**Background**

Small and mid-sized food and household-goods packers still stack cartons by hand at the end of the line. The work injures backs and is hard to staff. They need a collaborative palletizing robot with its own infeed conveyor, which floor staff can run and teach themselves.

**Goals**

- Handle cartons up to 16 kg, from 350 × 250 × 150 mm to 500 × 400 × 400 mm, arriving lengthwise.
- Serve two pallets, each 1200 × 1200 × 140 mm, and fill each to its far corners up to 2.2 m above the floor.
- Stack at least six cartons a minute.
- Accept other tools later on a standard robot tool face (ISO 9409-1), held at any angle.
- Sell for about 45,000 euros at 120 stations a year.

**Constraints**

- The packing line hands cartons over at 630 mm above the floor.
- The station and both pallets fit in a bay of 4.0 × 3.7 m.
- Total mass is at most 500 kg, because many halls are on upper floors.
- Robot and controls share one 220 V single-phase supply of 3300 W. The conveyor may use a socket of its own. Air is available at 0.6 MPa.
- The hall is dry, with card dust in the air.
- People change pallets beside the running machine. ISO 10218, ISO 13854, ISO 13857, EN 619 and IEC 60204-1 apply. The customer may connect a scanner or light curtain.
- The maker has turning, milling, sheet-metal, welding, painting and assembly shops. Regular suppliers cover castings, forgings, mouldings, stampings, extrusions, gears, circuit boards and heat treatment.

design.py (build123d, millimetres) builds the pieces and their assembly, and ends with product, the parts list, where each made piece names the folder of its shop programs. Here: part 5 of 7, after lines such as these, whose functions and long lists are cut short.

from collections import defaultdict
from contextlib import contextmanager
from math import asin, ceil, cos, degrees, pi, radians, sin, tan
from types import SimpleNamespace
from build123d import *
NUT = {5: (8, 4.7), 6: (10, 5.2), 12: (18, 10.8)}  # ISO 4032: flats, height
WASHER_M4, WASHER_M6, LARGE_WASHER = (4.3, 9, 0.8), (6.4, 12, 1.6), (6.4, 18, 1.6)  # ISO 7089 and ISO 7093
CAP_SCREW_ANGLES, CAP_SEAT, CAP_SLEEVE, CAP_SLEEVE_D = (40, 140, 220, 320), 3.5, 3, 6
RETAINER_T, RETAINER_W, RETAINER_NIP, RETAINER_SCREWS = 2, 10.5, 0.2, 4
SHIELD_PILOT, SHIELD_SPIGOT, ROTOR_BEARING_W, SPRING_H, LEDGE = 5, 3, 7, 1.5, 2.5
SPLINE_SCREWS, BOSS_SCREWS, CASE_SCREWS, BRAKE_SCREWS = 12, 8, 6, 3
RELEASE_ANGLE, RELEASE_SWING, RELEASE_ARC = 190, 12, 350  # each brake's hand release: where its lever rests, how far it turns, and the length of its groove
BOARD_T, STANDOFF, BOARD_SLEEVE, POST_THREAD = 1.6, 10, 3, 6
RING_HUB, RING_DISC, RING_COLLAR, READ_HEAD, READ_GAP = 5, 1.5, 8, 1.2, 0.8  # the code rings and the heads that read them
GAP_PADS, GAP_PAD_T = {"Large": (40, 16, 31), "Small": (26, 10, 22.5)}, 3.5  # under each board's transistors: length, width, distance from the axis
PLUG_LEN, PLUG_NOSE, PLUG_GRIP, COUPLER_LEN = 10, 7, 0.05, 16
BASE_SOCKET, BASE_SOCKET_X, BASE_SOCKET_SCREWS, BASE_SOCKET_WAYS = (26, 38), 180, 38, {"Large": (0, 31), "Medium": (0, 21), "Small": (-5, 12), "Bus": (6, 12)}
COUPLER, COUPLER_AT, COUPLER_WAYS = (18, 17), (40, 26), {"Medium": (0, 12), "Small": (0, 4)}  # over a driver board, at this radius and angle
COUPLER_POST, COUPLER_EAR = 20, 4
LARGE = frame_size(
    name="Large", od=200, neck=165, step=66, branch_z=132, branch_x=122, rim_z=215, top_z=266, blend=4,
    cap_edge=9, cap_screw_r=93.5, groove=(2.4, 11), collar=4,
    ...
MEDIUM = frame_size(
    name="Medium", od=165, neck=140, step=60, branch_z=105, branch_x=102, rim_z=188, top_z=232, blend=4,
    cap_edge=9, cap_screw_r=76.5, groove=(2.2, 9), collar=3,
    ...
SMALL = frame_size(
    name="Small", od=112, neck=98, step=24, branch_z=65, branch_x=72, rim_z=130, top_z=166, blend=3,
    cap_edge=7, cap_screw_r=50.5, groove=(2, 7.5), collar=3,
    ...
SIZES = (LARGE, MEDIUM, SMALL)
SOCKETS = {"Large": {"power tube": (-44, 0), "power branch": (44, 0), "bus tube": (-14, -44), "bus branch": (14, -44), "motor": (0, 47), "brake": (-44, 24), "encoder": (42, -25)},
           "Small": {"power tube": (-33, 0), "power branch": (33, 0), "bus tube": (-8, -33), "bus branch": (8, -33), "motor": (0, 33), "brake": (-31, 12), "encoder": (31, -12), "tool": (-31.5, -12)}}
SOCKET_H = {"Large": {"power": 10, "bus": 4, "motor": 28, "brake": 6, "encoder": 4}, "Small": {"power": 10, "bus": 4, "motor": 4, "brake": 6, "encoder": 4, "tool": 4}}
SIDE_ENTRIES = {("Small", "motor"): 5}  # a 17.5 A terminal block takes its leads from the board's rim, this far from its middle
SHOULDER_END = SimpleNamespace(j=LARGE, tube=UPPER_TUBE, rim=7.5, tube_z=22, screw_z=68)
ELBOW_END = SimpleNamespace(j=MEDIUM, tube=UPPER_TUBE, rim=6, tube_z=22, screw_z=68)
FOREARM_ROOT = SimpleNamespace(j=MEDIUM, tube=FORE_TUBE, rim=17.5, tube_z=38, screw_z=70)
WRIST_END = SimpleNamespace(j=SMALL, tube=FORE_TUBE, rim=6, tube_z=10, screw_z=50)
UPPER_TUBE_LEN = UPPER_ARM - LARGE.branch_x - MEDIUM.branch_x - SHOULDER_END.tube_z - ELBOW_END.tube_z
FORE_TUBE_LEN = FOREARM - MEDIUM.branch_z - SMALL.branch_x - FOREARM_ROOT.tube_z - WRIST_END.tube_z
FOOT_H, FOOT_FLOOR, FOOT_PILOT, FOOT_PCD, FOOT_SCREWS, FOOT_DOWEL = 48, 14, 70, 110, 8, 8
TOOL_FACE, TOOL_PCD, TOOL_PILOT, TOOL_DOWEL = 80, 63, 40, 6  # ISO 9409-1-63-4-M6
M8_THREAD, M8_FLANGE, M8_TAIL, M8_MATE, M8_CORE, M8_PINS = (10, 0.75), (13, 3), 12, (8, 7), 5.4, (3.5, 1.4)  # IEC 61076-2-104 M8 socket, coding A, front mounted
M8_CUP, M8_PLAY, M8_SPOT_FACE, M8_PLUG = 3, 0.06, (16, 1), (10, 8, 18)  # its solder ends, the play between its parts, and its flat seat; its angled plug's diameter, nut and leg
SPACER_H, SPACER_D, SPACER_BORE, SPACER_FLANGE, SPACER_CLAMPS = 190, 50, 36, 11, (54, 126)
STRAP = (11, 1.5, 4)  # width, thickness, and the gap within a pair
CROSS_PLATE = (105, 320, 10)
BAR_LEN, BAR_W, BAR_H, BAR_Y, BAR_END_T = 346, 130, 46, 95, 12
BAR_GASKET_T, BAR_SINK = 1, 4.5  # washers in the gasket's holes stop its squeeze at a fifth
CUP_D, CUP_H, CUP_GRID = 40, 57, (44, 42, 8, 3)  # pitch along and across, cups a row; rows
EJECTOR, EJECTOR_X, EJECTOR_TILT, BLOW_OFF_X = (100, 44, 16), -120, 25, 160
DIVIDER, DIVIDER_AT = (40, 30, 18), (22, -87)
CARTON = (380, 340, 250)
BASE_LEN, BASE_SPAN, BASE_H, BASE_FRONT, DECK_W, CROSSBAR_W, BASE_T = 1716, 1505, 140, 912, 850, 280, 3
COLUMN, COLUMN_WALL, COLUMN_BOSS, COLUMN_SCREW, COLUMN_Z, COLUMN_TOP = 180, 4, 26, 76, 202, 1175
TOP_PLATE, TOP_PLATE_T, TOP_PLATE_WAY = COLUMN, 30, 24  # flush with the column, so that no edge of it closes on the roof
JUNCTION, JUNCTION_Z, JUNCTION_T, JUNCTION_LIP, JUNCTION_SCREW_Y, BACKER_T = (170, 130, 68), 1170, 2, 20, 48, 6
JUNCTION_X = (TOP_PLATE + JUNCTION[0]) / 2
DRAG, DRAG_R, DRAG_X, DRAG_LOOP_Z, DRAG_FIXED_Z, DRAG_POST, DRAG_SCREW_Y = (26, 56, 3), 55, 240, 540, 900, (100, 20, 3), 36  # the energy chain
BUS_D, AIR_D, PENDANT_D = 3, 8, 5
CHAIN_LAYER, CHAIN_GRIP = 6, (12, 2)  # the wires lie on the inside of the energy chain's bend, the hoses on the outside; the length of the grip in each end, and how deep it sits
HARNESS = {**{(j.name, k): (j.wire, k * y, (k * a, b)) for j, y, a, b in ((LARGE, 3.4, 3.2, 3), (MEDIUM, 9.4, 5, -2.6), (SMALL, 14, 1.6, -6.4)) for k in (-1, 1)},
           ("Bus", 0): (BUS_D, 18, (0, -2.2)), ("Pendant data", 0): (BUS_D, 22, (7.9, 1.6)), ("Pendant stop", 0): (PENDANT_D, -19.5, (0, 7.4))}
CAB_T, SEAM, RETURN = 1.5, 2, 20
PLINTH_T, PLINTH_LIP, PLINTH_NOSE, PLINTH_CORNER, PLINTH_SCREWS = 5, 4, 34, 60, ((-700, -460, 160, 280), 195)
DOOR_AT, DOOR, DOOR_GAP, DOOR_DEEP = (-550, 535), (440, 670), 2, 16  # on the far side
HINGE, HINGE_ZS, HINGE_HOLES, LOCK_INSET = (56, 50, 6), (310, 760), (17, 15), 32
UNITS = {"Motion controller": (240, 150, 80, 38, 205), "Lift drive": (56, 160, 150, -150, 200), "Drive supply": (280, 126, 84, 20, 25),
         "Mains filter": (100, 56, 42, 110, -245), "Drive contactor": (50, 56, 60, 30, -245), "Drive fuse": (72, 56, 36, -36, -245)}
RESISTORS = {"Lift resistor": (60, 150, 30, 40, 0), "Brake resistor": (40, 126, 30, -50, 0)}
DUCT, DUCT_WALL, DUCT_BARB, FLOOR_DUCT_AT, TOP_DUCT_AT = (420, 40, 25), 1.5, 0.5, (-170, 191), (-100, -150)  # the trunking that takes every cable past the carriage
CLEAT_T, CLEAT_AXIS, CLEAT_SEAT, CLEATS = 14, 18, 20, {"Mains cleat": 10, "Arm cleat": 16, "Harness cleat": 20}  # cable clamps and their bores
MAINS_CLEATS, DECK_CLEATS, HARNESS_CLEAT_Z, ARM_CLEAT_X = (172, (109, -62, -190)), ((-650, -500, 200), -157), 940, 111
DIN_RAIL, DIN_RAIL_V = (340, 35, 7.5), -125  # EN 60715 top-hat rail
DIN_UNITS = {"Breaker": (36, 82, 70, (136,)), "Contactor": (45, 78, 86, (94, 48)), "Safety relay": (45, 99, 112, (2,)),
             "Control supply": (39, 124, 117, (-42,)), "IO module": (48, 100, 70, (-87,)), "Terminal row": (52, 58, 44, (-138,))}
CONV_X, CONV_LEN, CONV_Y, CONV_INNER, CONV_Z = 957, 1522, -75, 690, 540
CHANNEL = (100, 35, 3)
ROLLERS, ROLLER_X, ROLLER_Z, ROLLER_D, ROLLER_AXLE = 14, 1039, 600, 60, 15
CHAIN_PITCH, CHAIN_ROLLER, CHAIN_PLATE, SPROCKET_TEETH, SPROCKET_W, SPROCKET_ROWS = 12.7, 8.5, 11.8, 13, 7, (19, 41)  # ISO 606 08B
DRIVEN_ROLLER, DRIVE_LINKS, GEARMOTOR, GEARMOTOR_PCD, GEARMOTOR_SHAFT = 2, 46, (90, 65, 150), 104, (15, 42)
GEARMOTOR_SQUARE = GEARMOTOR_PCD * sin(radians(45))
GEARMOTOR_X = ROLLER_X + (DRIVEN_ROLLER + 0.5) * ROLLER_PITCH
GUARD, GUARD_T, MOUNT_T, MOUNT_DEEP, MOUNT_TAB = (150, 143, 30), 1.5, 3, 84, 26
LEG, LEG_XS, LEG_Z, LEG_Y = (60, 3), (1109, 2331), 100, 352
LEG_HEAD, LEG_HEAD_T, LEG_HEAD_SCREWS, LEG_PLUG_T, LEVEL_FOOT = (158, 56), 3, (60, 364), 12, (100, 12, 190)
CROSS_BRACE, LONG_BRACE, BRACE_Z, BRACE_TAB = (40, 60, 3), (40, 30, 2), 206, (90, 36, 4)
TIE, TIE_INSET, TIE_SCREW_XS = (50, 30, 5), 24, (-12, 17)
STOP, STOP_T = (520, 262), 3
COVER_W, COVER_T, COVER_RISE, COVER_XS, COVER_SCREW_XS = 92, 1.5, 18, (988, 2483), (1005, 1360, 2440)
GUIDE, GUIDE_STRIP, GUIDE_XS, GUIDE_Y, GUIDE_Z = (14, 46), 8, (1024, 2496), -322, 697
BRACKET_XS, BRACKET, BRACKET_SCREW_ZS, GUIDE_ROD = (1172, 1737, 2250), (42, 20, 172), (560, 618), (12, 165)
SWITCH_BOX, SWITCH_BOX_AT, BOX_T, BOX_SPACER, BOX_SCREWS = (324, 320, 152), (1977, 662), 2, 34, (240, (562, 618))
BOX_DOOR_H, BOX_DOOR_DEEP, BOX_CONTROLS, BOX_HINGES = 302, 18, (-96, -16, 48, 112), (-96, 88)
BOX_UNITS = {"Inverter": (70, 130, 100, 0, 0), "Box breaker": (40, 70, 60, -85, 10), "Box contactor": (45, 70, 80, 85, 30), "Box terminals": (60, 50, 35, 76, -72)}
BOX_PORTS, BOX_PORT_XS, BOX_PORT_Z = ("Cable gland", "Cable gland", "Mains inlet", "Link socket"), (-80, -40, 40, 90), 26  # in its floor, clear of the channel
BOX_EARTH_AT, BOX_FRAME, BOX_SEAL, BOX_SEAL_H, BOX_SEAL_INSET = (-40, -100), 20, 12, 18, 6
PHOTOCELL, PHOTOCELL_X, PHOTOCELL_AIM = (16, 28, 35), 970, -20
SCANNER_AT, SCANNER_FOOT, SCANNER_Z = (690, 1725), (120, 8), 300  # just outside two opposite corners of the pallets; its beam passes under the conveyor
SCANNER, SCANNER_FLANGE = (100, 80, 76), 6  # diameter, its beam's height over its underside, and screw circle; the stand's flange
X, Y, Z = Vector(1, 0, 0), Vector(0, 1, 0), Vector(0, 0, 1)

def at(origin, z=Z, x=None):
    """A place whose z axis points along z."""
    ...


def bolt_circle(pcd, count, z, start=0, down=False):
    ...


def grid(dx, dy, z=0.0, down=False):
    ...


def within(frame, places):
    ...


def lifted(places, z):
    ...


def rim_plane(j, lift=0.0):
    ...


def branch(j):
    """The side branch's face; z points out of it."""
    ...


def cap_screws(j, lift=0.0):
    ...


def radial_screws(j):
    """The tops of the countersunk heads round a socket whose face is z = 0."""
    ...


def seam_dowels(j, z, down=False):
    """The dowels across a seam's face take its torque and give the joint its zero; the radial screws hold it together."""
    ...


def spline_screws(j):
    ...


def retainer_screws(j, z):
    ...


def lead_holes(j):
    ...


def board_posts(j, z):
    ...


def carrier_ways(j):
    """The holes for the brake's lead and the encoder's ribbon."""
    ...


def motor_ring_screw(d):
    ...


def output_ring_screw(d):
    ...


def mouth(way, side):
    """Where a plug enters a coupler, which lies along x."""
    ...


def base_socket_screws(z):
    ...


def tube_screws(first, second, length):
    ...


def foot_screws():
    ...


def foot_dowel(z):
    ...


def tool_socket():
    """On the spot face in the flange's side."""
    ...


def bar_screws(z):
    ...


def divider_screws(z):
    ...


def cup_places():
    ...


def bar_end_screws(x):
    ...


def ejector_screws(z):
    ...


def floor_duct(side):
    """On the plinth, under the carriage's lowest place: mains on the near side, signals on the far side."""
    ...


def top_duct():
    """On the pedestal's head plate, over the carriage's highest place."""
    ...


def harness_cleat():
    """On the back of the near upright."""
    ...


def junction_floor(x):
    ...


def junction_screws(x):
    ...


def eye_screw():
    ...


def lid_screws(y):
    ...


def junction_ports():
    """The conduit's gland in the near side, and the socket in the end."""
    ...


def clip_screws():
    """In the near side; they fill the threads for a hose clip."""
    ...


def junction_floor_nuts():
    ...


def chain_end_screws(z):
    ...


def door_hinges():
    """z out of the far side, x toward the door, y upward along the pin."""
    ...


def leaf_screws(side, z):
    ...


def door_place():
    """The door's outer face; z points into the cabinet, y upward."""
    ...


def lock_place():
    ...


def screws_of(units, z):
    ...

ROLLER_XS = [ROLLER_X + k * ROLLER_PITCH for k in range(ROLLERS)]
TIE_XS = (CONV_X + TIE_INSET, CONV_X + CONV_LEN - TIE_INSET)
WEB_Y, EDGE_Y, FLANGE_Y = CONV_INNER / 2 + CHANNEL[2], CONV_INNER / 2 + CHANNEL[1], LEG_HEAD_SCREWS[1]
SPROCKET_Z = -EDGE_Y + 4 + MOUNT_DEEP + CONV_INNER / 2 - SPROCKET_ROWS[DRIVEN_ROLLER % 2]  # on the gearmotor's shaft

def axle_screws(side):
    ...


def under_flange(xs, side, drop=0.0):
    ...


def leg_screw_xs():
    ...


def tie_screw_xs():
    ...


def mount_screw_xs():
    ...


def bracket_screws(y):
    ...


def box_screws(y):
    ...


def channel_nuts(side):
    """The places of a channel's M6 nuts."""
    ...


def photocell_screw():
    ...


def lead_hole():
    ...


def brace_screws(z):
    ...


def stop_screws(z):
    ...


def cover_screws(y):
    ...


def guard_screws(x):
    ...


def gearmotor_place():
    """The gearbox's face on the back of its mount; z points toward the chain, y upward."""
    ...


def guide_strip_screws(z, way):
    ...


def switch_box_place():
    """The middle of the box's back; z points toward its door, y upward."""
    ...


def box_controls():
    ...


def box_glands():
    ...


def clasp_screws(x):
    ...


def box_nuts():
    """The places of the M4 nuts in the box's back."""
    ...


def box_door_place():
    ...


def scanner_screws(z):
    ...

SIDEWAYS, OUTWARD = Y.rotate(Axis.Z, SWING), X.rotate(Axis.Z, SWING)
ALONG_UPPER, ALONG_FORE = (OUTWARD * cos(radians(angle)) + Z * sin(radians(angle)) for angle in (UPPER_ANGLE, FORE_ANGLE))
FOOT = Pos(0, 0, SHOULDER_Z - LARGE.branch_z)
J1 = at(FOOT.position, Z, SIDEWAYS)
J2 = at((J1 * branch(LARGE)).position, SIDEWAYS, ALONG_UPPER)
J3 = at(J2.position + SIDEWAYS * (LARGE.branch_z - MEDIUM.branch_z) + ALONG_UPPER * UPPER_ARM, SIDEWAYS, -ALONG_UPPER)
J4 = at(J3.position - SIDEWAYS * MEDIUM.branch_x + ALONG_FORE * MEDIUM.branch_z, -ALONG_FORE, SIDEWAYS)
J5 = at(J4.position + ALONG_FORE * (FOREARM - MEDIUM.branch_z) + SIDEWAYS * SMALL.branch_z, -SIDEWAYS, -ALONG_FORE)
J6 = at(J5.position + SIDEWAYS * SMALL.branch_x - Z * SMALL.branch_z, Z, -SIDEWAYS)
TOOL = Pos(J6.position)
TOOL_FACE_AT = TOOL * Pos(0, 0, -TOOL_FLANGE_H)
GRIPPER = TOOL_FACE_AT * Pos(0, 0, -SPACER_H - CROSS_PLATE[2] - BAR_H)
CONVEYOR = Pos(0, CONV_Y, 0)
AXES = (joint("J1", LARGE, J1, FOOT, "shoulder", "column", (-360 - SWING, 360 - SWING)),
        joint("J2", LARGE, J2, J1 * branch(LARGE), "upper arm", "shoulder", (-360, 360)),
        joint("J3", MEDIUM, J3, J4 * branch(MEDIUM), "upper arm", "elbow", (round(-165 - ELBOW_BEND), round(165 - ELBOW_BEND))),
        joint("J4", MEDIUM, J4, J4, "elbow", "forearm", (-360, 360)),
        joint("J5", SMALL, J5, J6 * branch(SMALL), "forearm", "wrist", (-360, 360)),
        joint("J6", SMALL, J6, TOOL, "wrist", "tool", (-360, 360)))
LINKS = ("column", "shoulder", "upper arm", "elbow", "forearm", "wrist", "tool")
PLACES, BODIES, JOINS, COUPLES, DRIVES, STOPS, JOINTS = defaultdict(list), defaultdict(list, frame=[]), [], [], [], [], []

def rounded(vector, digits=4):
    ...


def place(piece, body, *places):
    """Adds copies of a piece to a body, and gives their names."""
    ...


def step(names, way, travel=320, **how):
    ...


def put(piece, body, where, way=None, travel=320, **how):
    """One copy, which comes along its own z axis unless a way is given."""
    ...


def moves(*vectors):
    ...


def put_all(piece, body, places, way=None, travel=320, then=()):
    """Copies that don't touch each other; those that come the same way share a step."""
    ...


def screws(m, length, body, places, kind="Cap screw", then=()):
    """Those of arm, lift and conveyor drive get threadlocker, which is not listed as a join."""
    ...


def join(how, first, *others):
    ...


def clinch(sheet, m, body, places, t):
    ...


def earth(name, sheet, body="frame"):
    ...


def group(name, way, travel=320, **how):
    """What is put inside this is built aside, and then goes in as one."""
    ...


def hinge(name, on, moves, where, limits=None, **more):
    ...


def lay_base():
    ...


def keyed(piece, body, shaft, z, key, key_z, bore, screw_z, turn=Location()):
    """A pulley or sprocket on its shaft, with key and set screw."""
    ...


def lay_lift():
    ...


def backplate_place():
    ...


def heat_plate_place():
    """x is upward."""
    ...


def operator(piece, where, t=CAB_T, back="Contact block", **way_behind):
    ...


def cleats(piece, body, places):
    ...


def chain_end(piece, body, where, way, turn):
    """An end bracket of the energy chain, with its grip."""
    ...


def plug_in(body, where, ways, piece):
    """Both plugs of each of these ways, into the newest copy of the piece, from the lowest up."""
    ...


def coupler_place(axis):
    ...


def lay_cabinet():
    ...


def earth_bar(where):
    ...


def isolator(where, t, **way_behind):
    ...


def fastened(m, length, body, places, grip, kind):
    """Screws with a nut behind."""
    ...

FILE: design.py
def lay_door():
    lock = lock_place()
    with group("door leaf", Y):
        door = put("Door", "door", door_place())
        earth("door", door, "door")
        body, plug = step(place("Lock body", "door", lock) + place("Lock plug", "door lock", lock), Y, 60)
        put("Gland nut", "door", lock * at((0, 0, -CAB_T), -Z), travel=40)
        leaves = [step(place("Door hinge", "frame", where) + place("Door hinge leaf", "door", where), Y) for where in door_hinges()]
        fastened(5, 16, "door", [where * screw for where in door_hinges() for screw in leaf_screws(1, HINGE[2])], HINGE[2] + CAB_T, "Sunk screw")
    fastened(5, 16, "frame", [where * screw for where in door_hinges() for screw in leaf_screws(-1, HINGE[2])], HINGE[2] + CAB_T, "Sunk screw")
    put("Lock tongue", "door lock", lock * Pos(0, 0, -DOOR_DEEP - CAB_T), **moves(Y * -40, Z * -500))
    screws(5, 8, "door lock", [lock * at((0, 0, -DOOR_DEEP - CAB_T - 3), -Z)], "Button screw", [Z * -500])
    hinge("door", "frame", "door", door_hinges()[0] * at((0, 0, HINGE[2]), -Y), (0, 180), after={"door lock": 90})
    hinge("door lock", "door", "door lock", lock, holds_by=[body, plug])  # it has stops a quarter turn apart inside its body
    STOPS.extend([{"joint": "door", "at": 0, "between": [door, "Door stop-1"]}, {"joint": "door", "at": 180, "between": leaves[0]}])


def lay_column_top():
    plate, box = Pos(0, 0, COLUMN_TOP), Pos(JUNCTION_X, 0, JUNCTION_Z)
    put("Top plate", "column", plate)
    screws(10, 40, "column", within(plate, grid(2 * COLUMN_SCREW, 2 * COLUMN_SCREW, TOP_PLATE_T - 10.5)))
    put("Base eye", "column", plate * eye_screw())
    screws(5, 12, "column", [plate * eye_screw() * Pos(0, 0, 5)])
    with group("junction", Z):
        tray = put("Junction tray", "column", box)
        clinch(tray, 4, "column", within(box, lid_screws(JUNCTION[1] / 2) + clip_screws()) + junction_floor_nuts(), JUNCTION_T)
        join("weld", tray, put("Junction backer", "column", plate * at((TOP_PLATE / 2 + JUNCTION_T, 0, TOP_PLATE_T / 2), X, Y), Z, 100))
        chain_end("Chain moving end", "column", Pos(DRAG_X, 0, JUNCTION_Z), -Z, 0)
        screws(5, 10, "column", within(Pos(DRAG_X, 0, JUNCTION_Z), chain_end_screws(JUNCTION_T)))
    screws(5, 16, "column", within(plate, junction_screws(TOP_PLATE / 2 + JUNCTION_T + BACKER_T)))
    join("press", "Top plate-1", put("Way bush", "column", plate * at((TOP_PLATE / 2 + JUNCTION_T + BACKER_T, 0, TOP_PLATE_T / 2), X), travel=30))
    for piece, where in zip(("Conduit gland", "Pendant socket"), within(box, junction_ports())):
        put(piece, "column", where, travel=60)
        put("Gland nut", "column", where * at((0, 0, -JUNCTION_T), -Z), travel=20)
    screws(4, 6, "column", within(box, clip_screws()), "Bright screw")
    put("Base socket", "column", junction_floor(BASE_SOCKET_X))
    screws(4, 8, "column", within(junction_floor(BASE_SOCKET_X), base_socket_screws(COUPLER_EAR)))
    join("press", "Top plate-1", put("Dowel 8x20", "column", plate * foot_dowel(TOP_PLATE_T - 10), travel=40))
    dowel(LARGE, put("Arm foot", "column", FOOT), "column", FOOT)
    screws(10, 40, "column", within(FOOT, foot_screws()))


def dowel(j, piece, body, socket):
    """Presses a seam's dowels into the piece that has its socket."""
    join("press", piece, *put_all("Dowel {}x{}".format(*j.dowel), body, within(socket, seam_dowels(j, j.collar - j.dowel[1])), travel=30))


def lay_joint(axis):
    """One joint module, from its output bearing to its driver board; its encoder is zeroed on the bench, in a fixture that takes the dowels of both its seams."""
    j, body, out_body, rotor, up = axis.j, axis.body, axis.out_body, axis.rotor, axis.up
    size = j.name

    def here(z):
        return axis.frame * Pos(0, 0, z)

    def out(z):
        return axis.output * Pos(0, 0, z)

    def bearing(kind, z, inner_body, way):
        return step(place(f"{size} {kind} outer ring", body, here(z)) + place(f"{size} {kind} inner ring", inner_body, here(z)), way)

    def key(z):
        put("Key {}x{}x{}".format(*j.key[:3]), rotor, axis.frame * at((j.hub / 2 - j.key[3], 0, z), X, Z), travel=40)

    dowel(j, put(f"{size} housing", body, here(0)), body, axis.frame * branch(j))
    _, journal = bearing("main bearing", j.bearing_z, out_body, -up)
    with group(f"{axis.name} seal", -up):  # the ring nut is locked with threadlocker, which is not listed as a join
        join("press", put(f"{size} ring nut", body, here(0)), put(f"{size} lip seal", body, here(j.mouth_z + 0.5), -up))
    flange = put(f"{size} output flange", out_body, out(0), -up)
    join("press", flange, journal)
    put(f"{size} shim", out_body, out(j.bearing_top))
    put(f"{size} clamp disc", out_body, out(j.disc_z))
    flexspline = put(f"{size} flexspline", out_body, out(j.cup_z))
    screws(j.boss_m, j.boss_len, out_body, within(axis.output, bolt_circle(j.boss_pcd, BOSS_SCREWS, j.cup_z + j.boss_h + j.washer)))
    tube = put(f"{size} cable tube", out_body, out(0))
    join("glue", flange, tube)
    put(f"{size} circular spline", body, here(j.spline_z))
    with group(f"{axis.name} rotor", up):
        shaft = put(f"{size} rotor shaft", rotor, here(0))
        magnets = put(f"{size} rotor", rotor, here(j.stack_z))
        join("glue", shaft, magnets)
        join("press", shaft, bearing("rotor bearing", j.rear_z, rotor, up)[1])
        for z in j.key_zs:
            key(z)
        with group(f"{axis.name} fixed bearing", -up):
            put(f"{size} front shield", body, here(0))
            join("press", shaft, bearing("rotor bearing", j.front_z, rotor, -up)[1])
            put(f"{size} bearing retainer", body, here(j.front_z - RETAINER_T), -up)
            screws(3, 8, body, within(axis.frame, retainer_screws(j, j.front_z - RETAINER_T)), "Button screw")
        generator = put(f"{size} wave generator", rotor, here(j.spline_z), -up)
        put(f"{size} circlip", rotor, here(j.spline_z - j.clip[1]), -up)
    screws(j.spline_m, j.spline_len, body, within(axis.frame, spline_screws(j)))
    put(f"{size} wave spring", body, here(j.rear_z + ROTOR_BEARING_W))
    with group(f"{axis.name} stator", up):
        case = put(f"{size} motor case", body, here(0))
        stack, _ = step(place(f"{size} stator", body, here(j.stack_z)) + place(f"{size} windings", body, here(j.stack_z)), -up)
        join("glue", case, stack)
        join("press", case, *put_all(f"{size} lead bush", body, within(axis.frame, lead_holes(j)), travel=20))
    screws(j.case_m, j.case_len, body, within(axis.frame, bolt_circle(j.case_pcd, CASE_SCREWS, j.shield_top + j.case_flange[1], 30)))
    release = f"{axis.name} brake release"
    brake, _, lever = step([place(f"{size} {part}", its_body, here(j.case_top))[0] for part, its_body in (("brake", body), ("brake disc", rotor), ("brake release", release))], up)
    screws(j.brake_m, j.brake_len, body, within(axis.frame, bolt_circle(j.brake_pcd, BRAKE_SCREWS, j.brake_top)))
    outer, _ = step(place(f"{size} tube bearing outer ring", rotor, here(j.tube_bearing_z)) + place(f"{size} tube bearing inner ring", out_body, here(j.tube_bearing_z)), up)
    join("press", shaft, outer, put(f"{size} tube seal", rotor, here(j.tube_seal_z)))
    put(f"{size} motor code ring", rotor, here(j.ring_z))
    screws(3, 6, rotor, [here(j.ring_z) * motor_ring_screw(j.hub + 2 * 6)], "Set screw")
    put(f"{size} output code ring", out_body, here(j.track_z - RING_DISC))
    screws(3, 4, out_body, [here(j.track_z - RING_DISC) * output_ring_screw(j.tube_d + 2 * 4)], "Set screw")
    put_all("Standoff", body, within(axis.frame, board_posts(j, j.brake_top)))
    put(f"{size} reading board", body, here(j.reader_z))
    with group(f"{axis.name} carrier", up):
        carrier = put(f"{size} board carrier", body, here(0))
        join("press", carrier, *put_all("Carrier bush", body, within(axis.frame, carrier_ways(j)), travel=20))
        join("glue", carrier, put(f"{j.board} gap pad", body, here(j.carrier_top) * Pos(0, GAP_PADS[j.board][2])))
    put_all("Board sleeve", body, within(axis.frame, board_posts(j, j.carrier_top)))
    put(f"{j.board} driver board", body, here(j.board_z))
    posts = within(axis.frame, board_posts(j, j.board_z + BOARD_T))
    if j is not SMALL:
        tall, posts = posts[:2], posts[2:]
        put_all("Coupler post", body, tall)
        put("Joint coupler", body, coupler_place(axis))
        screws(3, 40, body, lifted(tall, COUPLER_POST + COUPLER_EAR))
        plug_in(body, coupler_place(axis), {feeder.name: COUPLER_WAYS[feeder.name] for feeder in SIZES[SIZES.index(j) + 1:]}, "Joint coupler")
    screws(3, 16, body, posts)
    parent, child = sorted((body, out_body), key=LINKS.index)
    hinge(axis.name, parent, child, axis.frame, axis.limits)
    hinge(rotor, body, rotor, axis.frame)
    hinge(release, body, release, here(j.case_top), (0, RELEASE_SWING), holds_by=[brake, lever])
    STOPS.extend({"joint": release, "at": end, "between": [lever, brake]} for end in (0, RELEASE_SWING))
    COUPLES.append({"follows": rotor, "drive": axis.name, "ratio": j.ratio if child == body else -j.ratio, "between": [generator, flexspline], "unit": True})
    DRIVES.append({"joint": axis.name, "by": [stack, magnets], **dict(zip(("rated", "peak", "speed"), j.drive)), "brake": True})


def seam(j, socket, body, band=None):
    screws(j.radial_m, j.radial_len, body, within(socket, radial_screws(j)), "Sunk screw")
    put(band or f"{j.name} seam band", body, socket * Pos(0, 0, -j.band_w), in_place="opened")


def lay_tube(piece, body, first, second, length, ends, names):
    """A link's tube, bonded and screwed to its two fittings."""
    where = ends[0] * Pos(0, 0, first.tube_z)
    tube = put(piece, body, where)
    for name, end in zip(names, ends):
        join("glue", tube, put(name, body, end, -end.z_axis.direction))
    screws(4, 10, body, within(where, tube_screws(first, second, length)), "Sunk screw")


UPPER_ENDS = (J2 * branch(LARGE), J3 * branch(MEDIUM))
FORE_ENDS = (J4 * Rot(180, 0, 0), J5 * branch(SMALL))
# The band clamps: link, fitting, and a place whose x points to the conduit and whose z runs toward the tool
CLAMPS = [(body, end, at((fitting * Pos(0, 0, end.screw_z)).position, along, along.cross(SIDEWAYS)))
          for body, along, ends, fittings in (("upper arm", ALONG_UPPER, (SHOULDER_END, ELBOW_END), UPPER_ENDS), ("forearm", ALONG_FORE, (FOREARM_ROOT, WRIST_END), FORE_ENDS))
          for end, fitting in zip(ends, fittings)]
SPACER_EYES = [TOOL_FACE_AT * Pos(0, 0, -z) * Rot(0, 0, -55) for z in SPACER_CLAMPS]

def lay_arm():
    def module(k, way):
        with group(f"{AXES[k].name} module", way):
            lay_joint(AXES[k])

    module(0, Z)
    seam(LARGE, FOOT, "column")
    plug_in("column", junction_floor(BASE_SOCKET_X), BASE_SOCKET_WAYS, "Base socket")
    cleats("Arm cleat", "column", [junction_floor(ARM_CLEAT_X)])
    put("Junction lid", "column", Pos(JUNCTION_X, 0, JUNCTION_Z), **moves(Z * 25, X * 250))
    screws(4, 6, "column", within(Pos(JUNCTION_X, 0, JUNCTION_Z), lid_screws(JUNCTION[1] / 2 + JUNCTION_T)), "Button screw")
    module(1, SIDEWAYS)
    seam(LARGE, J1 * branch(LARGE), "shoulder")
    with group("upper tube", ALONG_UPPER):
        lay_tube("Upper arm tube", "upper arm", SHOULDER_END, ELBOW_END, UPPER_TUBE_LEN, UPPER_ENDS, ("Shoulder fitting", "Elbow fitting"))
    seam(LARGE, UPPER_ENDS[0], "upper arm", "Shoulder band")
    module(2, ALONG_UPPER)
    seam(MEDIUM, UPPER_ENDS[1], "upper arm")
    module(3, -SIDEWAYS)
    seam(MEDIUM, J4 * branch(MEDIUM), "elbow")
    with group("fore tube", ALONG_FORE):
        lay_tube("Forearm tube", "forearm", FOREARM_ROOT, WRIST_END, FORE_TUBE_LEN, FORE_ENDS, ("Forearm root", "Wrist fitting"))
        dowel(MEDIUM, "Forearm root-1", "forearm", J4)
    seam(MEDIUM, J4, "forearm", "Forearm band")
    module(4, ALONG_FORE)
    seam(SMALL, FORE_ENDS[1], "forearm")
    module(5, SIDEWAYS)
    seam(SMALL, J6 * branch(SMALL), "wrist")
    with group("tool flange", -Z):
        dowel(SMALL, put("Tool flange", "tool", TOOL), "tool", TOOL)
    seam(SMALL, TOOL, "tool")
    shell, insert, _ = step([place(piece, "tool", TOOL * tool_socket())[0] for piece in ("Tool socket", "Tool socket insert", "Tool socket contacts")], -Y, 40)
    join("glue", shell, insert)  # the sealed socket comes with its insert potted in
    for axis in AXES:
        j = axis.j
        put(f"{j.name} cap gasket", axis.body, axis.frame * Location(rim_plane(j)), axis.up)
        put(f"{j.name} cap", axis.body, axis.frame)
        screws(3, 12, axis.body, within(axis.frame, cap_screws(j, CAP_SEAT)))
    for (body, _, where), tube in zip(CLAMPS, ("Upper arm", "Upper arm", "Forearm", "Forearm")):
        join("clamp", f"{tube} tube-1", put(f"{tube} clamp", body, where, in_place="opened"))
        put(f"{tube} conduit holder", body, where, where.x_axis.direction, 100)


BARS = [GRIPPER * Pos(0, side * BAR_Y) for side in (-1, 1)]
DIVIDER_PLACE = GRIPPER * Pos(*DIVIDER_AT, BAR_H + CROSS_PLATE[2])
TOOL_PLUG = TOOL * tool_socket() * Pos(0, 0, M8_FLANGE[1])


def lay_gripper():
    join("press", "Tool flange-1", put("Dowel 6x16", "tool", TOOL_FACE_AT * Pos(TOOL_PCD / 2, 0, -8), -Z, 40))
    spacer = put("Tool spacer", "tool", TOOL_FACE_AT, -Z)
    screws(6, 20, "tool", within(TOOL_FACE_AT, bolt_circle(TOOL_PCD, 4, -SPACER_FLANGE, 45, down=True)))
    with group("gripper", -Z):
        put("Cross plate", "tool", GRIPPER * Pos(0, 0, BAR_H))
        for bar in BARS:
            put("Gripper bar", "tool", bar, -Z)
            for side in (-1, 1):
                end = bar * at((side * BAR_LEN / 2, 0, 0), X * side, Y * side)
                put("Bar gasket", "tool", end)
                put_all("Washer M4", "tool", within(bar, bar_end_screws(side * BAR_LEN / 2)), travel=20)
                put("Bar end", "tool", end * Pos(0, 0, WASHER_M4[2]))
                screws(4, 16, "tool", within(bar, bar_end_screws(side * (BAR_LEN / 2 + WASHER_M4[2] + BAR_END_T - BAR_SINK))))
            cups = within(bar, cup_places())
            step(place("Cup nipple", "tool", *cups) + place("Suction cup", "tool", *cups), -Z, 80)
            put("Ejector", "tool", bar * Pos(EJECTOR_X, 0, BAR_H))
            screws(4, 20, "tool", within(bar, ejector_screws(BAR_H + EJECTOR[2])))
            put("Push-in fitting", "tool", bar * Pos(BLOW_OFF_X, 0, BAR_H), travel=40)
        screws(6, 20, "tool", within(GRIPPER, bar_screws(BAR_H + CROSS_PLATE[2])))
    for where in within(TOOL_FACE_AT, bolt_circle(TOOL_PCD, 4, SPACER_FLANGE - SPACER_H)):
        screws(6, 20, "tool", [where], then=[where.x_axis.direction * 250])
    put("Air divider", "tool", DIVIDER_PLACE, **moves(Z * 30, Y * -200))
    screws(4, 25, "tool", within(DIVIDER_PLACE, divider_screws(DIVIDER[2])))
    for where in SPACER_EYES:
        for z in (STRAP[2] / 2, -STRAP[2] / 2 - STRAP[0]):
            join("clamp", spacer, put("Spacer strap", "tool", where * Pos(0, 0, z), in_place="opened"))
        put("Spacer eye", "tool", where, where.x_axis.direction, 200)
    put("Tool plug", "tool", TOOL_PLUG, travel=40)


def lay_stand():
    with group("stand", Z):
        braces = []
        for x, facing in zip(LEG_XS, (1, -1)):
            with group(f"trestle {len(braces) + 1}", X * -facing):
                brace = put("Cross brace", "frame", CONVEYOR * at((x, facing * (LEG_Y - LEG[0] / 2), BRACE_Z), Y * -facing, X * facing))
                for side in (-1, 1):
                    where = CONVEYOR * Pos(x, side * LEG_Y, 0)
                    leg = put("Leg", "frame", where * Pos(0, 0, LEG_Z + LEG_PLUG_T), Y * side)
                    join("weld", leg, brace, put("Leg plug", "frame", where * Pos(0, 0, LEG_Z), -Z), put("Leg head", "frame", where * Pos(0, 0, CONV_Z) * Rot(0, 0, 90 - 90 * side)))
                braces.append(brace)
        tabs = [CONVEYOR * at((x + facing * CROSS_BRACE[0] / 2, 0, BRACE_Z), X * facing, Y) for x, facing in zip(LEG_XS, (1, -1))]
        for brace, tab in zip(braces, tabs):
            join("press", brace, *put_all("Rivet nut", "frame", within(tab, brace_screws(0)), travel=30))
        with group("long brace", Z):
            brace = put("Long brace", "frame", tabs[0] * Pos(0, 0, BRACE_TAB[2]))
            join("weld", brace, *(put("Brace tab", "frame", tab, -tab.z_axis.direction) for tab in tabs))
        screws(6, 20, "frame", [tab * screw for tab in tabs for screw in brace_screws(BRACE_TAB[2])])
        for where in (CONVEYOR * Pos(x, side * LEG_Y, 0) for x in LEG_XS for side in (-1, 1)):
            with group(f"foot {len(PLACES['Levelling foot']) + 1}", -Z):
                put("Levelling foot", "frame", where)
                put("Nut M12", "frame", where * Pos(0, 0, LEG_Z - NUT[12][1]))


def lay_conveyor():
    lay_stand()
    with group("near channel", Z):
        channel = put("Near channel", "frame", CONVEYOR)
        join("weld", channel, *put_all("Cover block", "frame", within(CONVEYOR, cover_screws(EDGE_Y - COVER_T)), Z))
        clinch(channel, 6, "frame", within(CONVEYOR, channel_nuts(-1)), CHANNEL[2])
        clinch(channel, 4, "frame", [CONVEYOR * photocell_screw()], CHANNEL[2])
        tray = put("Chain tray", "frame", CONVEYOR, Y, 100)
        join("weld", channel, tray)  # in stitches
        earth("channel", tray)
    put("Grommet", "frame", CONVEYOR * lead_hole(), travel=40)
    clinch(put("Far channel", "frame", CONVEYOR), 6, "frame", within(CONVEYOR, channel_nuts(1)), CHANNEL[2])
    for side in (-1, 1):
        screws(6, 10, "frame", within(CONVEYOR, under_flange(leg_screw_xs(), side, LEG_HEAD_T)))
    ties = [CONVEYOR * Pos(x, 0, CONV_Z) * Rot(0, 0, turn) for x, turn in zip(TIE_XS, (0, 180))]
    put_all("Tie", "frame", [tie * Rot(180, 0, 0) for tie in ties], -Z, 100)
    screws(6, 12, "frame", [CONVEYOR * screw for side in (-1, 1) for screw in under_flange(tie_screw_xs(), side, TIE[2])])
    rollers = []
    for k, x in enumerate(ROLLER_XS):
        where, body = CONVEYOR * at((x, -CONV_INNER / 2, ROLLER_Z), -Y), f"roller {k + 1}"
        rollers.append(step(place("Roller", body, where * Rot(0, 0, k % 2 * 180 / SPROCKET_TEETH)) + place("Roller axle", "frame", where), Z, 150)[0])
        hinge(body, "frame", body, where)
    for side in (-1, 1):
        screws(8, 16, "frame", within(CONVEYOR, axle_screws(side)))
    with group("end stop", -X, 200):
        join("weld", put("End stop", "frame", ties[0]), put("Nip guard", "frame", ties[0], X))
    screws(5, 8, "frame", within(ties[0], stop_screws(STOP_T)), then=[X * -200])
    mount = CONVEYOR * Pos(GEARMOTOR_X, 0, 0)
    face = mount * gearmotor_place()
    with group("conveyor drive", -Z, 200):
        clinch(put("Motor mount", "frame", mount), 4, "frame", within(mount, guard_screws(GUARD[0] / 2 - GUARD_T)), MOUNT_T)
        turn = Rot(0, 0, 180 + 90 / SPROCKET_TEETH)
        motor = step(place("Gearmotor", "frame", face) + place("Gearmotor shaft", "conveyor motor", face * turn), Y)
        put_all("Nut bar", "frame", [face * Pos(side * GEARMOTOR_SQUARE / 2, 0, MOUNT_T) for side in (-1, 1)])
        seats = within(face, bolt_circle(GEARMOTOR_PCD, 4, -GEARMOTOR[1], 45, down=True))
        put_all("Washer M6", "frame", seats)
        screws(6, 80, "frame", lifted(seats, WASHER_M6[2]))
        sprocket = keyed("Drive sprocket", "conveyor motor", face, SPROCKET_Z, 20, SPROCKET_Z - 10, GEARMOTOR_SHAFT[0], -16, turn)
    screws(6, 10, "frame", within(CONVEYOR, under_flange(mount_screw_xs(), -1, MOUNT_T)))
    hinge("conveyor", "frame", "conveyor motor", face)
    DRIVES.append({"joint": "conveyor", "by": motor, "rated": 17, "peak": 30, "speed": 540})  # 200 W, 15 to 1: 0.28 m/s on the rollers
    for k, x in enumerate(ROLLER_XS[:-1]):
        where = CONVEYOR * at((x, SPROCKET_ROWS[k % 2] - CONV_INNER / 2, ROLLER_Z), -Y)
        chain = put("Drive chain" if k == DRIVEN_ROLLER else "Roller chain", "frame", where, in_place="wound")
        pairs = [(k, None), (k + 1, None)] if k == DRIVEN_ROLLER else [(k, k + 1)] if k < DRIVEN_ROLLER else [(k + 1, k)]
        COUPLES.extend({"follows": f"roller {a + 1}", "drive": "conveyor" if b is None else f"roller {b + 1}", "between": [rollers[a], sprocket if b is None else rollers[b]], "belt": chain} for a, b in pairs)
    put("Drive guard", "frame", mount, -Y, 200)
    screws(4, 8, "frame", within(mount, guard_screws(GUARD[0] / 2)), "Button screw")
    put("Chain cover", "frame", CONVEYOR)
    screws(5, 10, "frame", within(CONVEYOR, cover_screws(EDGE_Y)), "Button screw")
    cell = CONVEYOR * photocell_screw() * Rot(0, 0, PHOTOCELL_AIM)
    put("Photocell", "frame", cell)
    screws(4, 40, "frame", [cell * Pos(0, 0, PHOTOCELL[2])])
    lay_guide()
    lay_switch_box()


def lay_guide():
    """The guide slides on its rods to suit the carton; it is drawn as the knobs clamp it, without a joint."""
    brackets = [CONVEYOR * at((x, -WEB_Y, GUIDE_Z), -Y) for x in BRACKET_XS]
    put_all("Guide bracket", "frame", brackets)
    seats = within(CONVEYOR, bracket_screws(WEB_Y + CHANNEL[1] + BRACKET[1]))
    put_all("Bracket washer", "frame", seats, travel=40)
    screws(6, 65, "frame", lifted(seats, LARGE_WASHER[2]))
    guide = Pos(0, GUIDE_Y - GUIDE[0] / 2, GUIDE_Z)
    with group("side guide", Y, 200):
        put("Guide", "frame", guide)
        for turn in (0, 180):
            edge = guide * Rot(turn, 0, 0) * Pos(0, 0, GUIDE[1] / 2)
            put("Guide strip", "frame", edge)
            screws(4, 16, "frame", within(edge, guide_strip_screws(GUIDE_STRIP, Z)), "Sunk screw")
        put_all("Guide rod", "frame", [guide * at((x, -GUIDE[0] / 2, 0), -Y) for x in BRACKET_XS])
    for where, way in zip(brackets, (X, X, Y)):
        put("Star knob", "frame", where * at(way * (GUIDE_ROD[0] / 2) + Z * (CHANNEL[1] + BRACKET[1] / 2), way), travel=40)


def lay_switch_box():
    """Its door swings on lift-off hinges once the clasp is unscrewed; it is drawn screwed shut, without a joint."""
    where, (w, h, deep) = CONVEYOR * switch_box_place(), SWITCH_BOX
    knuckles = [where * Pos(w / 2 + 7, y, deep) for y in BOX_HINGES]
    put_all("Box spacer", "frame", within(CONVEYOR, box_screws(WEB_Y)))
    with group("switch box", -Y):
        box = put("Switch box", "frame", where)
        clinch(box, 4, "frame", within(where, box_nuts()), BOX_T)
        clinch(box, 3, "frame", within(where, clasp_screws(w / 2)[:1]), BOX_T)
        frame = put("Box frame", "frame", where * Pos(0, 0, deep))
        plates = put("Box floor", "frame", where, -Z), put("Box top", "frame", where, Z)
        join("weld", box, frame, *plates, *put_all("Hinge pin half", "frame", knuckles, X))
        join("weld", frame, *plates)
        earth("box", box)
        controls, through_the_mouth = within(where, box_controls()), moves(Z * -50, Y * -200)
        isolator(controls[0], BOX_T, **through_the_mouth)
        for piece, control in zip(("Start button", "Halt button", "Stop button"), controls[1:]):
            operator(piece, control, BOX_T, **through_the_mouth)
        earth_bar(where * Pos(*BOX_EARTH_AT, BOX_T))
        for piece, (*_, u, v) in BOX_UNITS.items():
            put(piece, "frame", where * Pos(u, v, BOX_T))
        screws(4, 6, "frame", within(where, screws_of(BOX_UNITS, BOX_T + 2)), "Button screw")
        for piece, port in zip(BOX_PORTS, within(where, box_glands())):
            operator(piece, port, BOX_T, "Gland nut")
    screws(6, 45, "frame", within(CONVEYOR, box_screws(WEB_Y + BOX_SPACER + BOX_T)))
    with group("box door", Z, 200, turn={"at": rounded(knuckles[0].position), "axis": [0, 0, 1], "angle": 90}, **moves(Z * 25, Y * -200)):
        door = put("Box door", "frame", where * box_door_place())
        join("weld", door, *put_all("Hinge socket half", "frame", knuckles, X))
        clinch(door, 3, "frame", within(where, clasp_screws(w / 2)[1:]), BOX_T)
        earth("box door", door)
        join("glue", door, put("Box seal", "frame", where * box_door_place() * Pos(0, 0, BOX_T), travel=60))
    first, second = clasp_screws(w / 2)
    put("Clasp", "frame", where * at((first.position + second.position) / 2, -X, Z), **moves(X * -10, Y * -150))
    screws(3, 8, "frame", within(where, clasp_screws(w / 2 + 4)))


def lay_scanners():
    for side in (-1, 1):
        where, top = Pos(side * SCANNER_AT[0], -side * SCANNER_AT[1], 0), SCANNER_Z - SCANNER[1]
        put("Scanner stand", "frame", where)
        put("Safety scanner", "frame", where * Pos(0, 0, top))
        screws(5, 16, "frame", within(where, scanner_screws(top - SCANNER_FLANGE)))


lay_base()
lay_lift()
lay_cabinet()
lay_column_top()
lay_arm()
lay_gripper()
lay_conveyor()
lay_scanners()
put("Carton", "tool", GRIPPER * Pos(0, 0, -CUP_H - CARTON[2]), X, 1600)

# ---------------------------------------------------------------- cables and hoses
CABLES = []


def cable(d, finish, *points):
    """Each point is a body, a position and the way that the cable runs there."""
    CABLES.append({"d": d, "finish": finish, "through": [[body, rounded(p, 2), rounded(Vector(way).normalized())] for body, p, way in points]})


def on(body, frame, *points):
    """Points given as (position, way) in a frame."""
    return [(body, (frame * Pos(p)).position, (frame * Pos(way)).position - frame.position) for p, way in points]


def backward(points):
    return [(body, p, -Vector(way)) for body, p, way in points[::-1]]


def arch(j, start, end):
    """Up from a point over the driver board, across under the cap, and down to the same height at the end's place."""
    end = Vector(end.X, end.Y, start.Z)
    crest = min((end - start).length / 2, j.top_z - j.cap_wall - 3 - start.Z)
    return [(start, Z), ((start + end) / 2 + Z * crest, end - start), (end, -Z)]


def from_socket(j, socket, shift, end):
    start = Vector(*SOCKETS[j.board][socket], j.board_z + BOARD_T + SOCKET_H[j.board][socket.split()[0]]) + shift
    if (j.board, socket) in SIDE_ENTRIES:
        start += Y * SIDE_ENTRIES[j.board, socket]
        return [(start, Y), (Vector(end.X, end.Y, start.Z - (end.Y - start.Y)), -Z)]
    return arch(j, start, end)


def lane(j):
    """The radius at which wires pass between the housing and the board or its carrier."""
    return (max(j.board_d, j.carrier_od) / 2 + j.od / 2 - j.wall) / 2


def wire_places(j, feeder, k):
    """Where a wire lies in a joint's cable tube and in its lane. k is -1 or 1 for the pair that feeds the joints of one size, and 0 for the bus."""
    pairs = SIZES[SIZES.index(j):]
    inside = pairs[:pairs.index(feeder)] if k else pairs
    d, angle = (feeder.wire, k * (155, 50, 12)[len(inside)]) if k else (BUS_D, -100)
    y = (k or -1) * (sum(size.wire + 0.8 for size in inside) + d / 2 + 0.8)
    return X.rotate(Axis.Z, angle) * (j.tube_bore / 2 - d / 2 - 1.2), Vector((lane(j) ** 2 - y * y) ** 0.5, y)


def tube_run(axis, p):
    j = axis.j
    return on(axis.body, axis.frame, (p + Z * j.ring_z, -Z)) + on(axis.out_body, axis.frame, (p + Z * (j.bearing_z / 2), -Z), (p - Z * (j.spigot_len / 2), -Z))


def branch_run(axis, p):
    j = axis.j
    bend = (j.branch_x - lane(j)) / 2
    return on(axis.body, axis.frame, (p + Z * (j.branch_z + bend), -Z), (p + Vector(bend, 0, j.branch_z), X))


def down_the_tube(axis, k, socket=None):
    """From the joint's board to its output side."""
    j = axis.j
    p, _ = wire_places(j, j, k)
    return on(axis.body, axis.frame, *from_socket(j, socket or ("power tube" if k else "bus tube"), Y * k * (j.wire / 2 + 0.5), p)) + tube_run(axis, p)


def out_of_the_branch(axis, k):
    """From the joint's board to its side branch."""
    j = axis.j
    _, p = wire_places(j, j, k)
    return on(axis.body, axis.frame, *from_socket(j, "power branch" if k else "bus branch", Y * k * (j.wire / 2 + 0.5), p)) + branch_run(axis, p)


def from_plug(body, where, ways, wire, side):
    """Where a wire leaves its plug in one end of a coupler."""
    size, k = wire
    return on(body, where * mouth(ways[size], side), ((k * (HARNESS[wire][0] / 2 + 0.5), 0, PLUG_LEN), Z))


def coupler_to_tube(axis, feeder, k):
    """A wire for joints further out, from the joint's coupler to its output side."""
    j = axis.j
    p, _ = wire_places(j, feeder, k)
    return from_plug(axis.body, coupler_place(axis), COUPLER_WAYS, (feeder.name, k), -1) + on(axis.body, axis.frame, (p + Z * (j.board_z + BOARD_T), -Z)) + tube_run(axis, p)


def coupler_to_branch(axis, feeder, k):
    """From the coupler's other end down the lane and out of the branch."""
    j = axis.j
    _, p = wire_places(j, feeder, k)
    down = X.rotate(Axis.Z, COUPLER_AT[1] - 8 + 2 * k) * (lane(j) + (3 if feeder is MEDIUM else -1)) + Z * j.board_z
    return from_plug(axis.body, coupler_place(axis), COUPLER_WAYS, (feeder.name, k), 1) + on(axis.body, axis.frame, (down, (0, -0.3, -1))) + branch_run(axis, p)


def inside_joint(axis):
    """Motor phases, brake lead and encoder ribbon."""
    j = axis.j

    def lead(d, finish, socket, shift, hole, end_r):
        """From a socket of the driver board down the lane and in through a hole."""
        out, z = hole.z_axis.direction, hole.position.Z
        r = hole.position.dot(out) - 1
        bend = min(lane(j) - r, j.board_z - z)
        rise = [(out * lane(j) + Z * (z + bend), -Z)] if bend < j.board_z - z - 2 else []
        cable(d, finish, *on(axis.body, axis.frame, *from_socket(j, socket, shift, out * lane(j)), *rise, *((out * each + Z * z, -out) for each in (r, end_r))))

    for k, hole in zip((1, 0, -1), lead_holes(j)):
        lead(j.phase, "black rubber", "motor", X * k * 5, hole, j.stator / 2 - 2.75)
    brake, ribbon = carrier_ways(j)
    lead(1.8, "blue plastic", "brake", Vector(), brake, j.brake_od / 2)
    lead(1.2, "grey plastic", "encoder", Vector(), ribbon, j.post_pcd / 2 + 3)


def terminal(piece, shift=0.0, k=0, row=0):
    """Where a lead leaves a unit in the cabinet."""
    for units, plate in ((UNITS, backplate_place()), (RESISTORS, heat_plate_place())):
        if piece in units:
            _, h, deep, u, v = units[piece]
            return on("frame", plate, ((u + shift, v - h / 2 + 7 + 7 * row, deep + 10), Z))
    _, h, deep, us = DIN_UNITS[piece]
    return on("frame", backplate_place(), ((us[k] + shift, DIN_RAIL_V + (h / 2 - 7 - 7 * row) * (1 if shift >= 0 else -1), deep - 16), Z))


def patch(d, finish, first, second, rise=0.0):
    """A lead between two terminals that arches in front of the units."""
    a, b = first[-1][1], second[-1][1]
    middle = (a + b) / 2
    cable(d, finish, *first, ("frame", Vector(middle.X, -5 + rise, middle.Z), Vector(b.X - a.X, 0, b.Z - a.Z)), *backward(second))


def behind(where, depth=44 + CAB_T):
    return on("frame", where, ((0, 0, -depth), -Z))


def in_box(piece, shift=0.0):
    """Where a lead leaves a unit in the switch box."""
    _, h, deep, u, v = BOX_UNITS[piece]
    return on("frame", CONVEYOR * switch_box_place(), ((u + shift, v - h / 2 + 10, BOX_T + deep + 10), Z))


def in_duct(where, y, z):
    return on("frame", where, *(((end * (DUCT[0] / 2 + 5), y, DUCT[2] / 2 + z), X) for end in (-1, 1)))


def in_cleats(body, places, y=0.0, z=0.0):
    return [point for where in places for point in on(body, where, *(((end * CLEAT_T / 2, y, CLEAT_AXIS + z), X) for end in (-1, 1)))]


def along_the_floor(k):
    """From the backplate across the deck, and through the far duct to the front of the cabinet."""
    y, z = 8.5 * (k % 4 - 1.5), 10 * (k // 4 - 0.5)
    low = BASE_H + PLINTH_T + DUCT[2] / 2 + z
    return on("frame", Location(), ((-450 - y, -10, low + 75), (0.1, 0.5, -1)), ((-440 - y, 110, low), Y)) + in_duct(floor_duct(1), y, z)


def in_the_chain(y, layer):
    """Through the energy chain into the junction box; the layer is the distance outward from the chain's middle."""
    fixed, moving = DRAG_X - 2 * DRAG_R - layer, DRAG_X + layer
    return (on("frame", Location(), ((fixed, y, DRAG_FIXED_Z + 15), -Z), ((fixed, y, DRAG_LOOP_Z), -Z), ((DRAG_X - DRAG_R, y, DRAG_LOOP_Z - DRAG_R - layer), X), ((moving, y, DRAG_LOOP_Z), Z))
            + on("column", junction_floor(moving), ((0, y, 0), Z)))


def up_the_chain(wire):
    """From the backplate up the pedestal's back, through the top duct and the energy chain."""
    _, y, (a, b) = HARNESS[wire]
    x, duct_y = DRAG_X - 2 * DRAG_R + CHAIN_LAYER, TOP_DUCT_AT[1]
    return [*on("frame", Location(), ((-380 - b, 5 + a, 750), (0.5, -0.3, 1))), *in_cleats("frame", [harness_cleat()], a, b), *on("frame", Location(), ((-350 - b, duct_y + 5 + a, 1075), Z)),
            *in_duct(top_duct(), a, b), *on("frame", Location(), ((x + 20 + b, duct_y + 5 + a, 1070), -Z), ((x, -70 + y, 990 + y), Y)), *in_the_chain(y, -CHAIN_LAYER)]


def to_the_base_socket(wire):
    return up_the_chain(wire) + backward(from_plug("column", junction_floor(BASE_SOCKET_X), BASE_SOCKET_WAYS, wire, 1))


def from_the_base_socket(wire):
    """The arm's own tail: through its cleat and the top plate's side."""
    a, b = HARNESS[wire][2]
    return [*from_plug("column", junction_floor(BASE_SOCKET_X), BASE_SOCKET_WAYS, wire, -1), *backward(in_cleats("column", [junction_floor(ARM_CLEAT_X)], a, b)),
            *on("column", Location(), ((FOOT_PILOT / 2 - 2, a, COLUMN_TOP + TOP_PLATE_T / 2 + b), -X))]

def lay_arm_wires():
    j1, j2, j3, j4, j5, j6 = AXES

    def upper(x, y):
        return on("upper arm", UPPER_ENDS[0], *(((x, y, z), Z) for z in (80, UPPER_TUBE_LEN - 40)))

    def fore(x, y):
        return on("forearm", FORE_ENDS[0], *(((x, y, z), Z) for z in (80, FORE_TUBE_LEN - 20)))

    for k, finish in ((-1, "black plastic"), (1, "red plastic")):
        for n, j in enumerate(SIZES):
            cable(j.wire, finish, *(terminal("Drive fuse", 14 * n - 24) if k > 0 else terminal("Drive supply", -82 - 12 * n)), *to_the_base_socket((j.name, k)))
        cable(LARGE.wire, finish, *from_the_base_socket(("Large", k)), *backward(down_the_tube(j1, k)))
        cable(LARGE.wire, finish, *out_of_the_branch(j1, k), *backward(down_the_tube(j2, k)))
        for j in (MEDIUM, SMALL):
            cable(j.wire, finish, *from_the_base_socket((j.name, k)), *backward(coupler_to_tube(j1, j, k)))
            cable(j.wire, finish, *coupler_to_branch(j1, j, k), *backward(coupler_to_tube(j2, j, k)))
        cable(MEDIUM.wire, finish, *coupler_to_branch(j2, MEDIUM, k), *upper(0, k * 6), *backward(out_of_the_branch(j3, k)))
        cable(MEDIUM.wire, finish, *down_the_tube(j3, k), *backward(out_of_the_branch(j4, k)))
        cable(SMALL.wire, finish, *coupler_to_branch(j2, SMALL, k), *upper(8, k * 6), *backward(coupler_to_branch(j3, SMALL, k)))
        cable(SMALL.wire, finish, *coupler_to_tube(j3, SMALL, k), *backward(coupler_to_branch(j4, SMALL, k)))
        cable(SMALL.wire, finish, *coupler_to_tube(j4, SMALL, k), *fore(0, k * 5), *backward(out_of_the_branch(j5, k)))
        cable(SMALL.wire, finish, *down_the_tube(j5, k), *backward(out_of_the_branch(j6, k)))
    for run in ((*terminal("Lift drive", -20), *to_the_base_socket(("Bus", 0))),
                (*from_the_base_socket(("Bus", 0)), *backward(down_the_tube(j1, 0))),
                (*out_of_the_branch(j1, 0), *backward(down_the_tube(j2, 0))),
                (*out_of_the_branch(j2, 0), *upper(-6, 0), *backward(out_of_the_branch(j3, 0))),
                (*down_the_tube(j3, 0), *backward(out_of_the_branch(j4, 0))),
                (*down_the_tube(j4, 0), *fore(-5, 0), *backward(out_of_the_branch(j5, 0))),
                (*down_the_tube(j5, 0), *backward(out_of_the_branch(j6, 0)))):
        cable(BUS_D, "green plastic", *run)
    fixed = DRAG_X - 2 * DRAG_R
    cable(DRAG[0], "black plastic", *on("frame", Location(), ((fixed, 0, DRAG_FIXED_Z - 60), -Z)), *in_the_chain(0, 0)[1:-1], *on("column", Location(), ((DRAG_X, 0, JUNCTION_Z - 60), Z)))  # the energy chain's run
    socket = Pos(JUNCTION_X, 0, JUNCTION_Z) * junction_ports()[1]
    cable(BUS_D, "grey plastic", *terminal("Motion controller", -30), *up_the_chain(("Pendant data", 0)), *on("column", socket, ((4, 0, -10), Z)))
    cable(PENDANT_D, "yellow plastic", *terminal("Safety relay", 18), *up_the_chain(("Pendant stop", 0)), *on("column", socket, ((-4, 0, -10), Z)))
    cable(BUS_D, "grey plastic", *down_the_tube(j6, 0, "tool"), *on("tool", TOOL * tool_socket(), ((0, 0, -M8_TAIL - 8), Z), ((0, 0, -M8_TAIL - M8_CUP), Z)))
    for axis in AXES:
        inside_joint(axis)
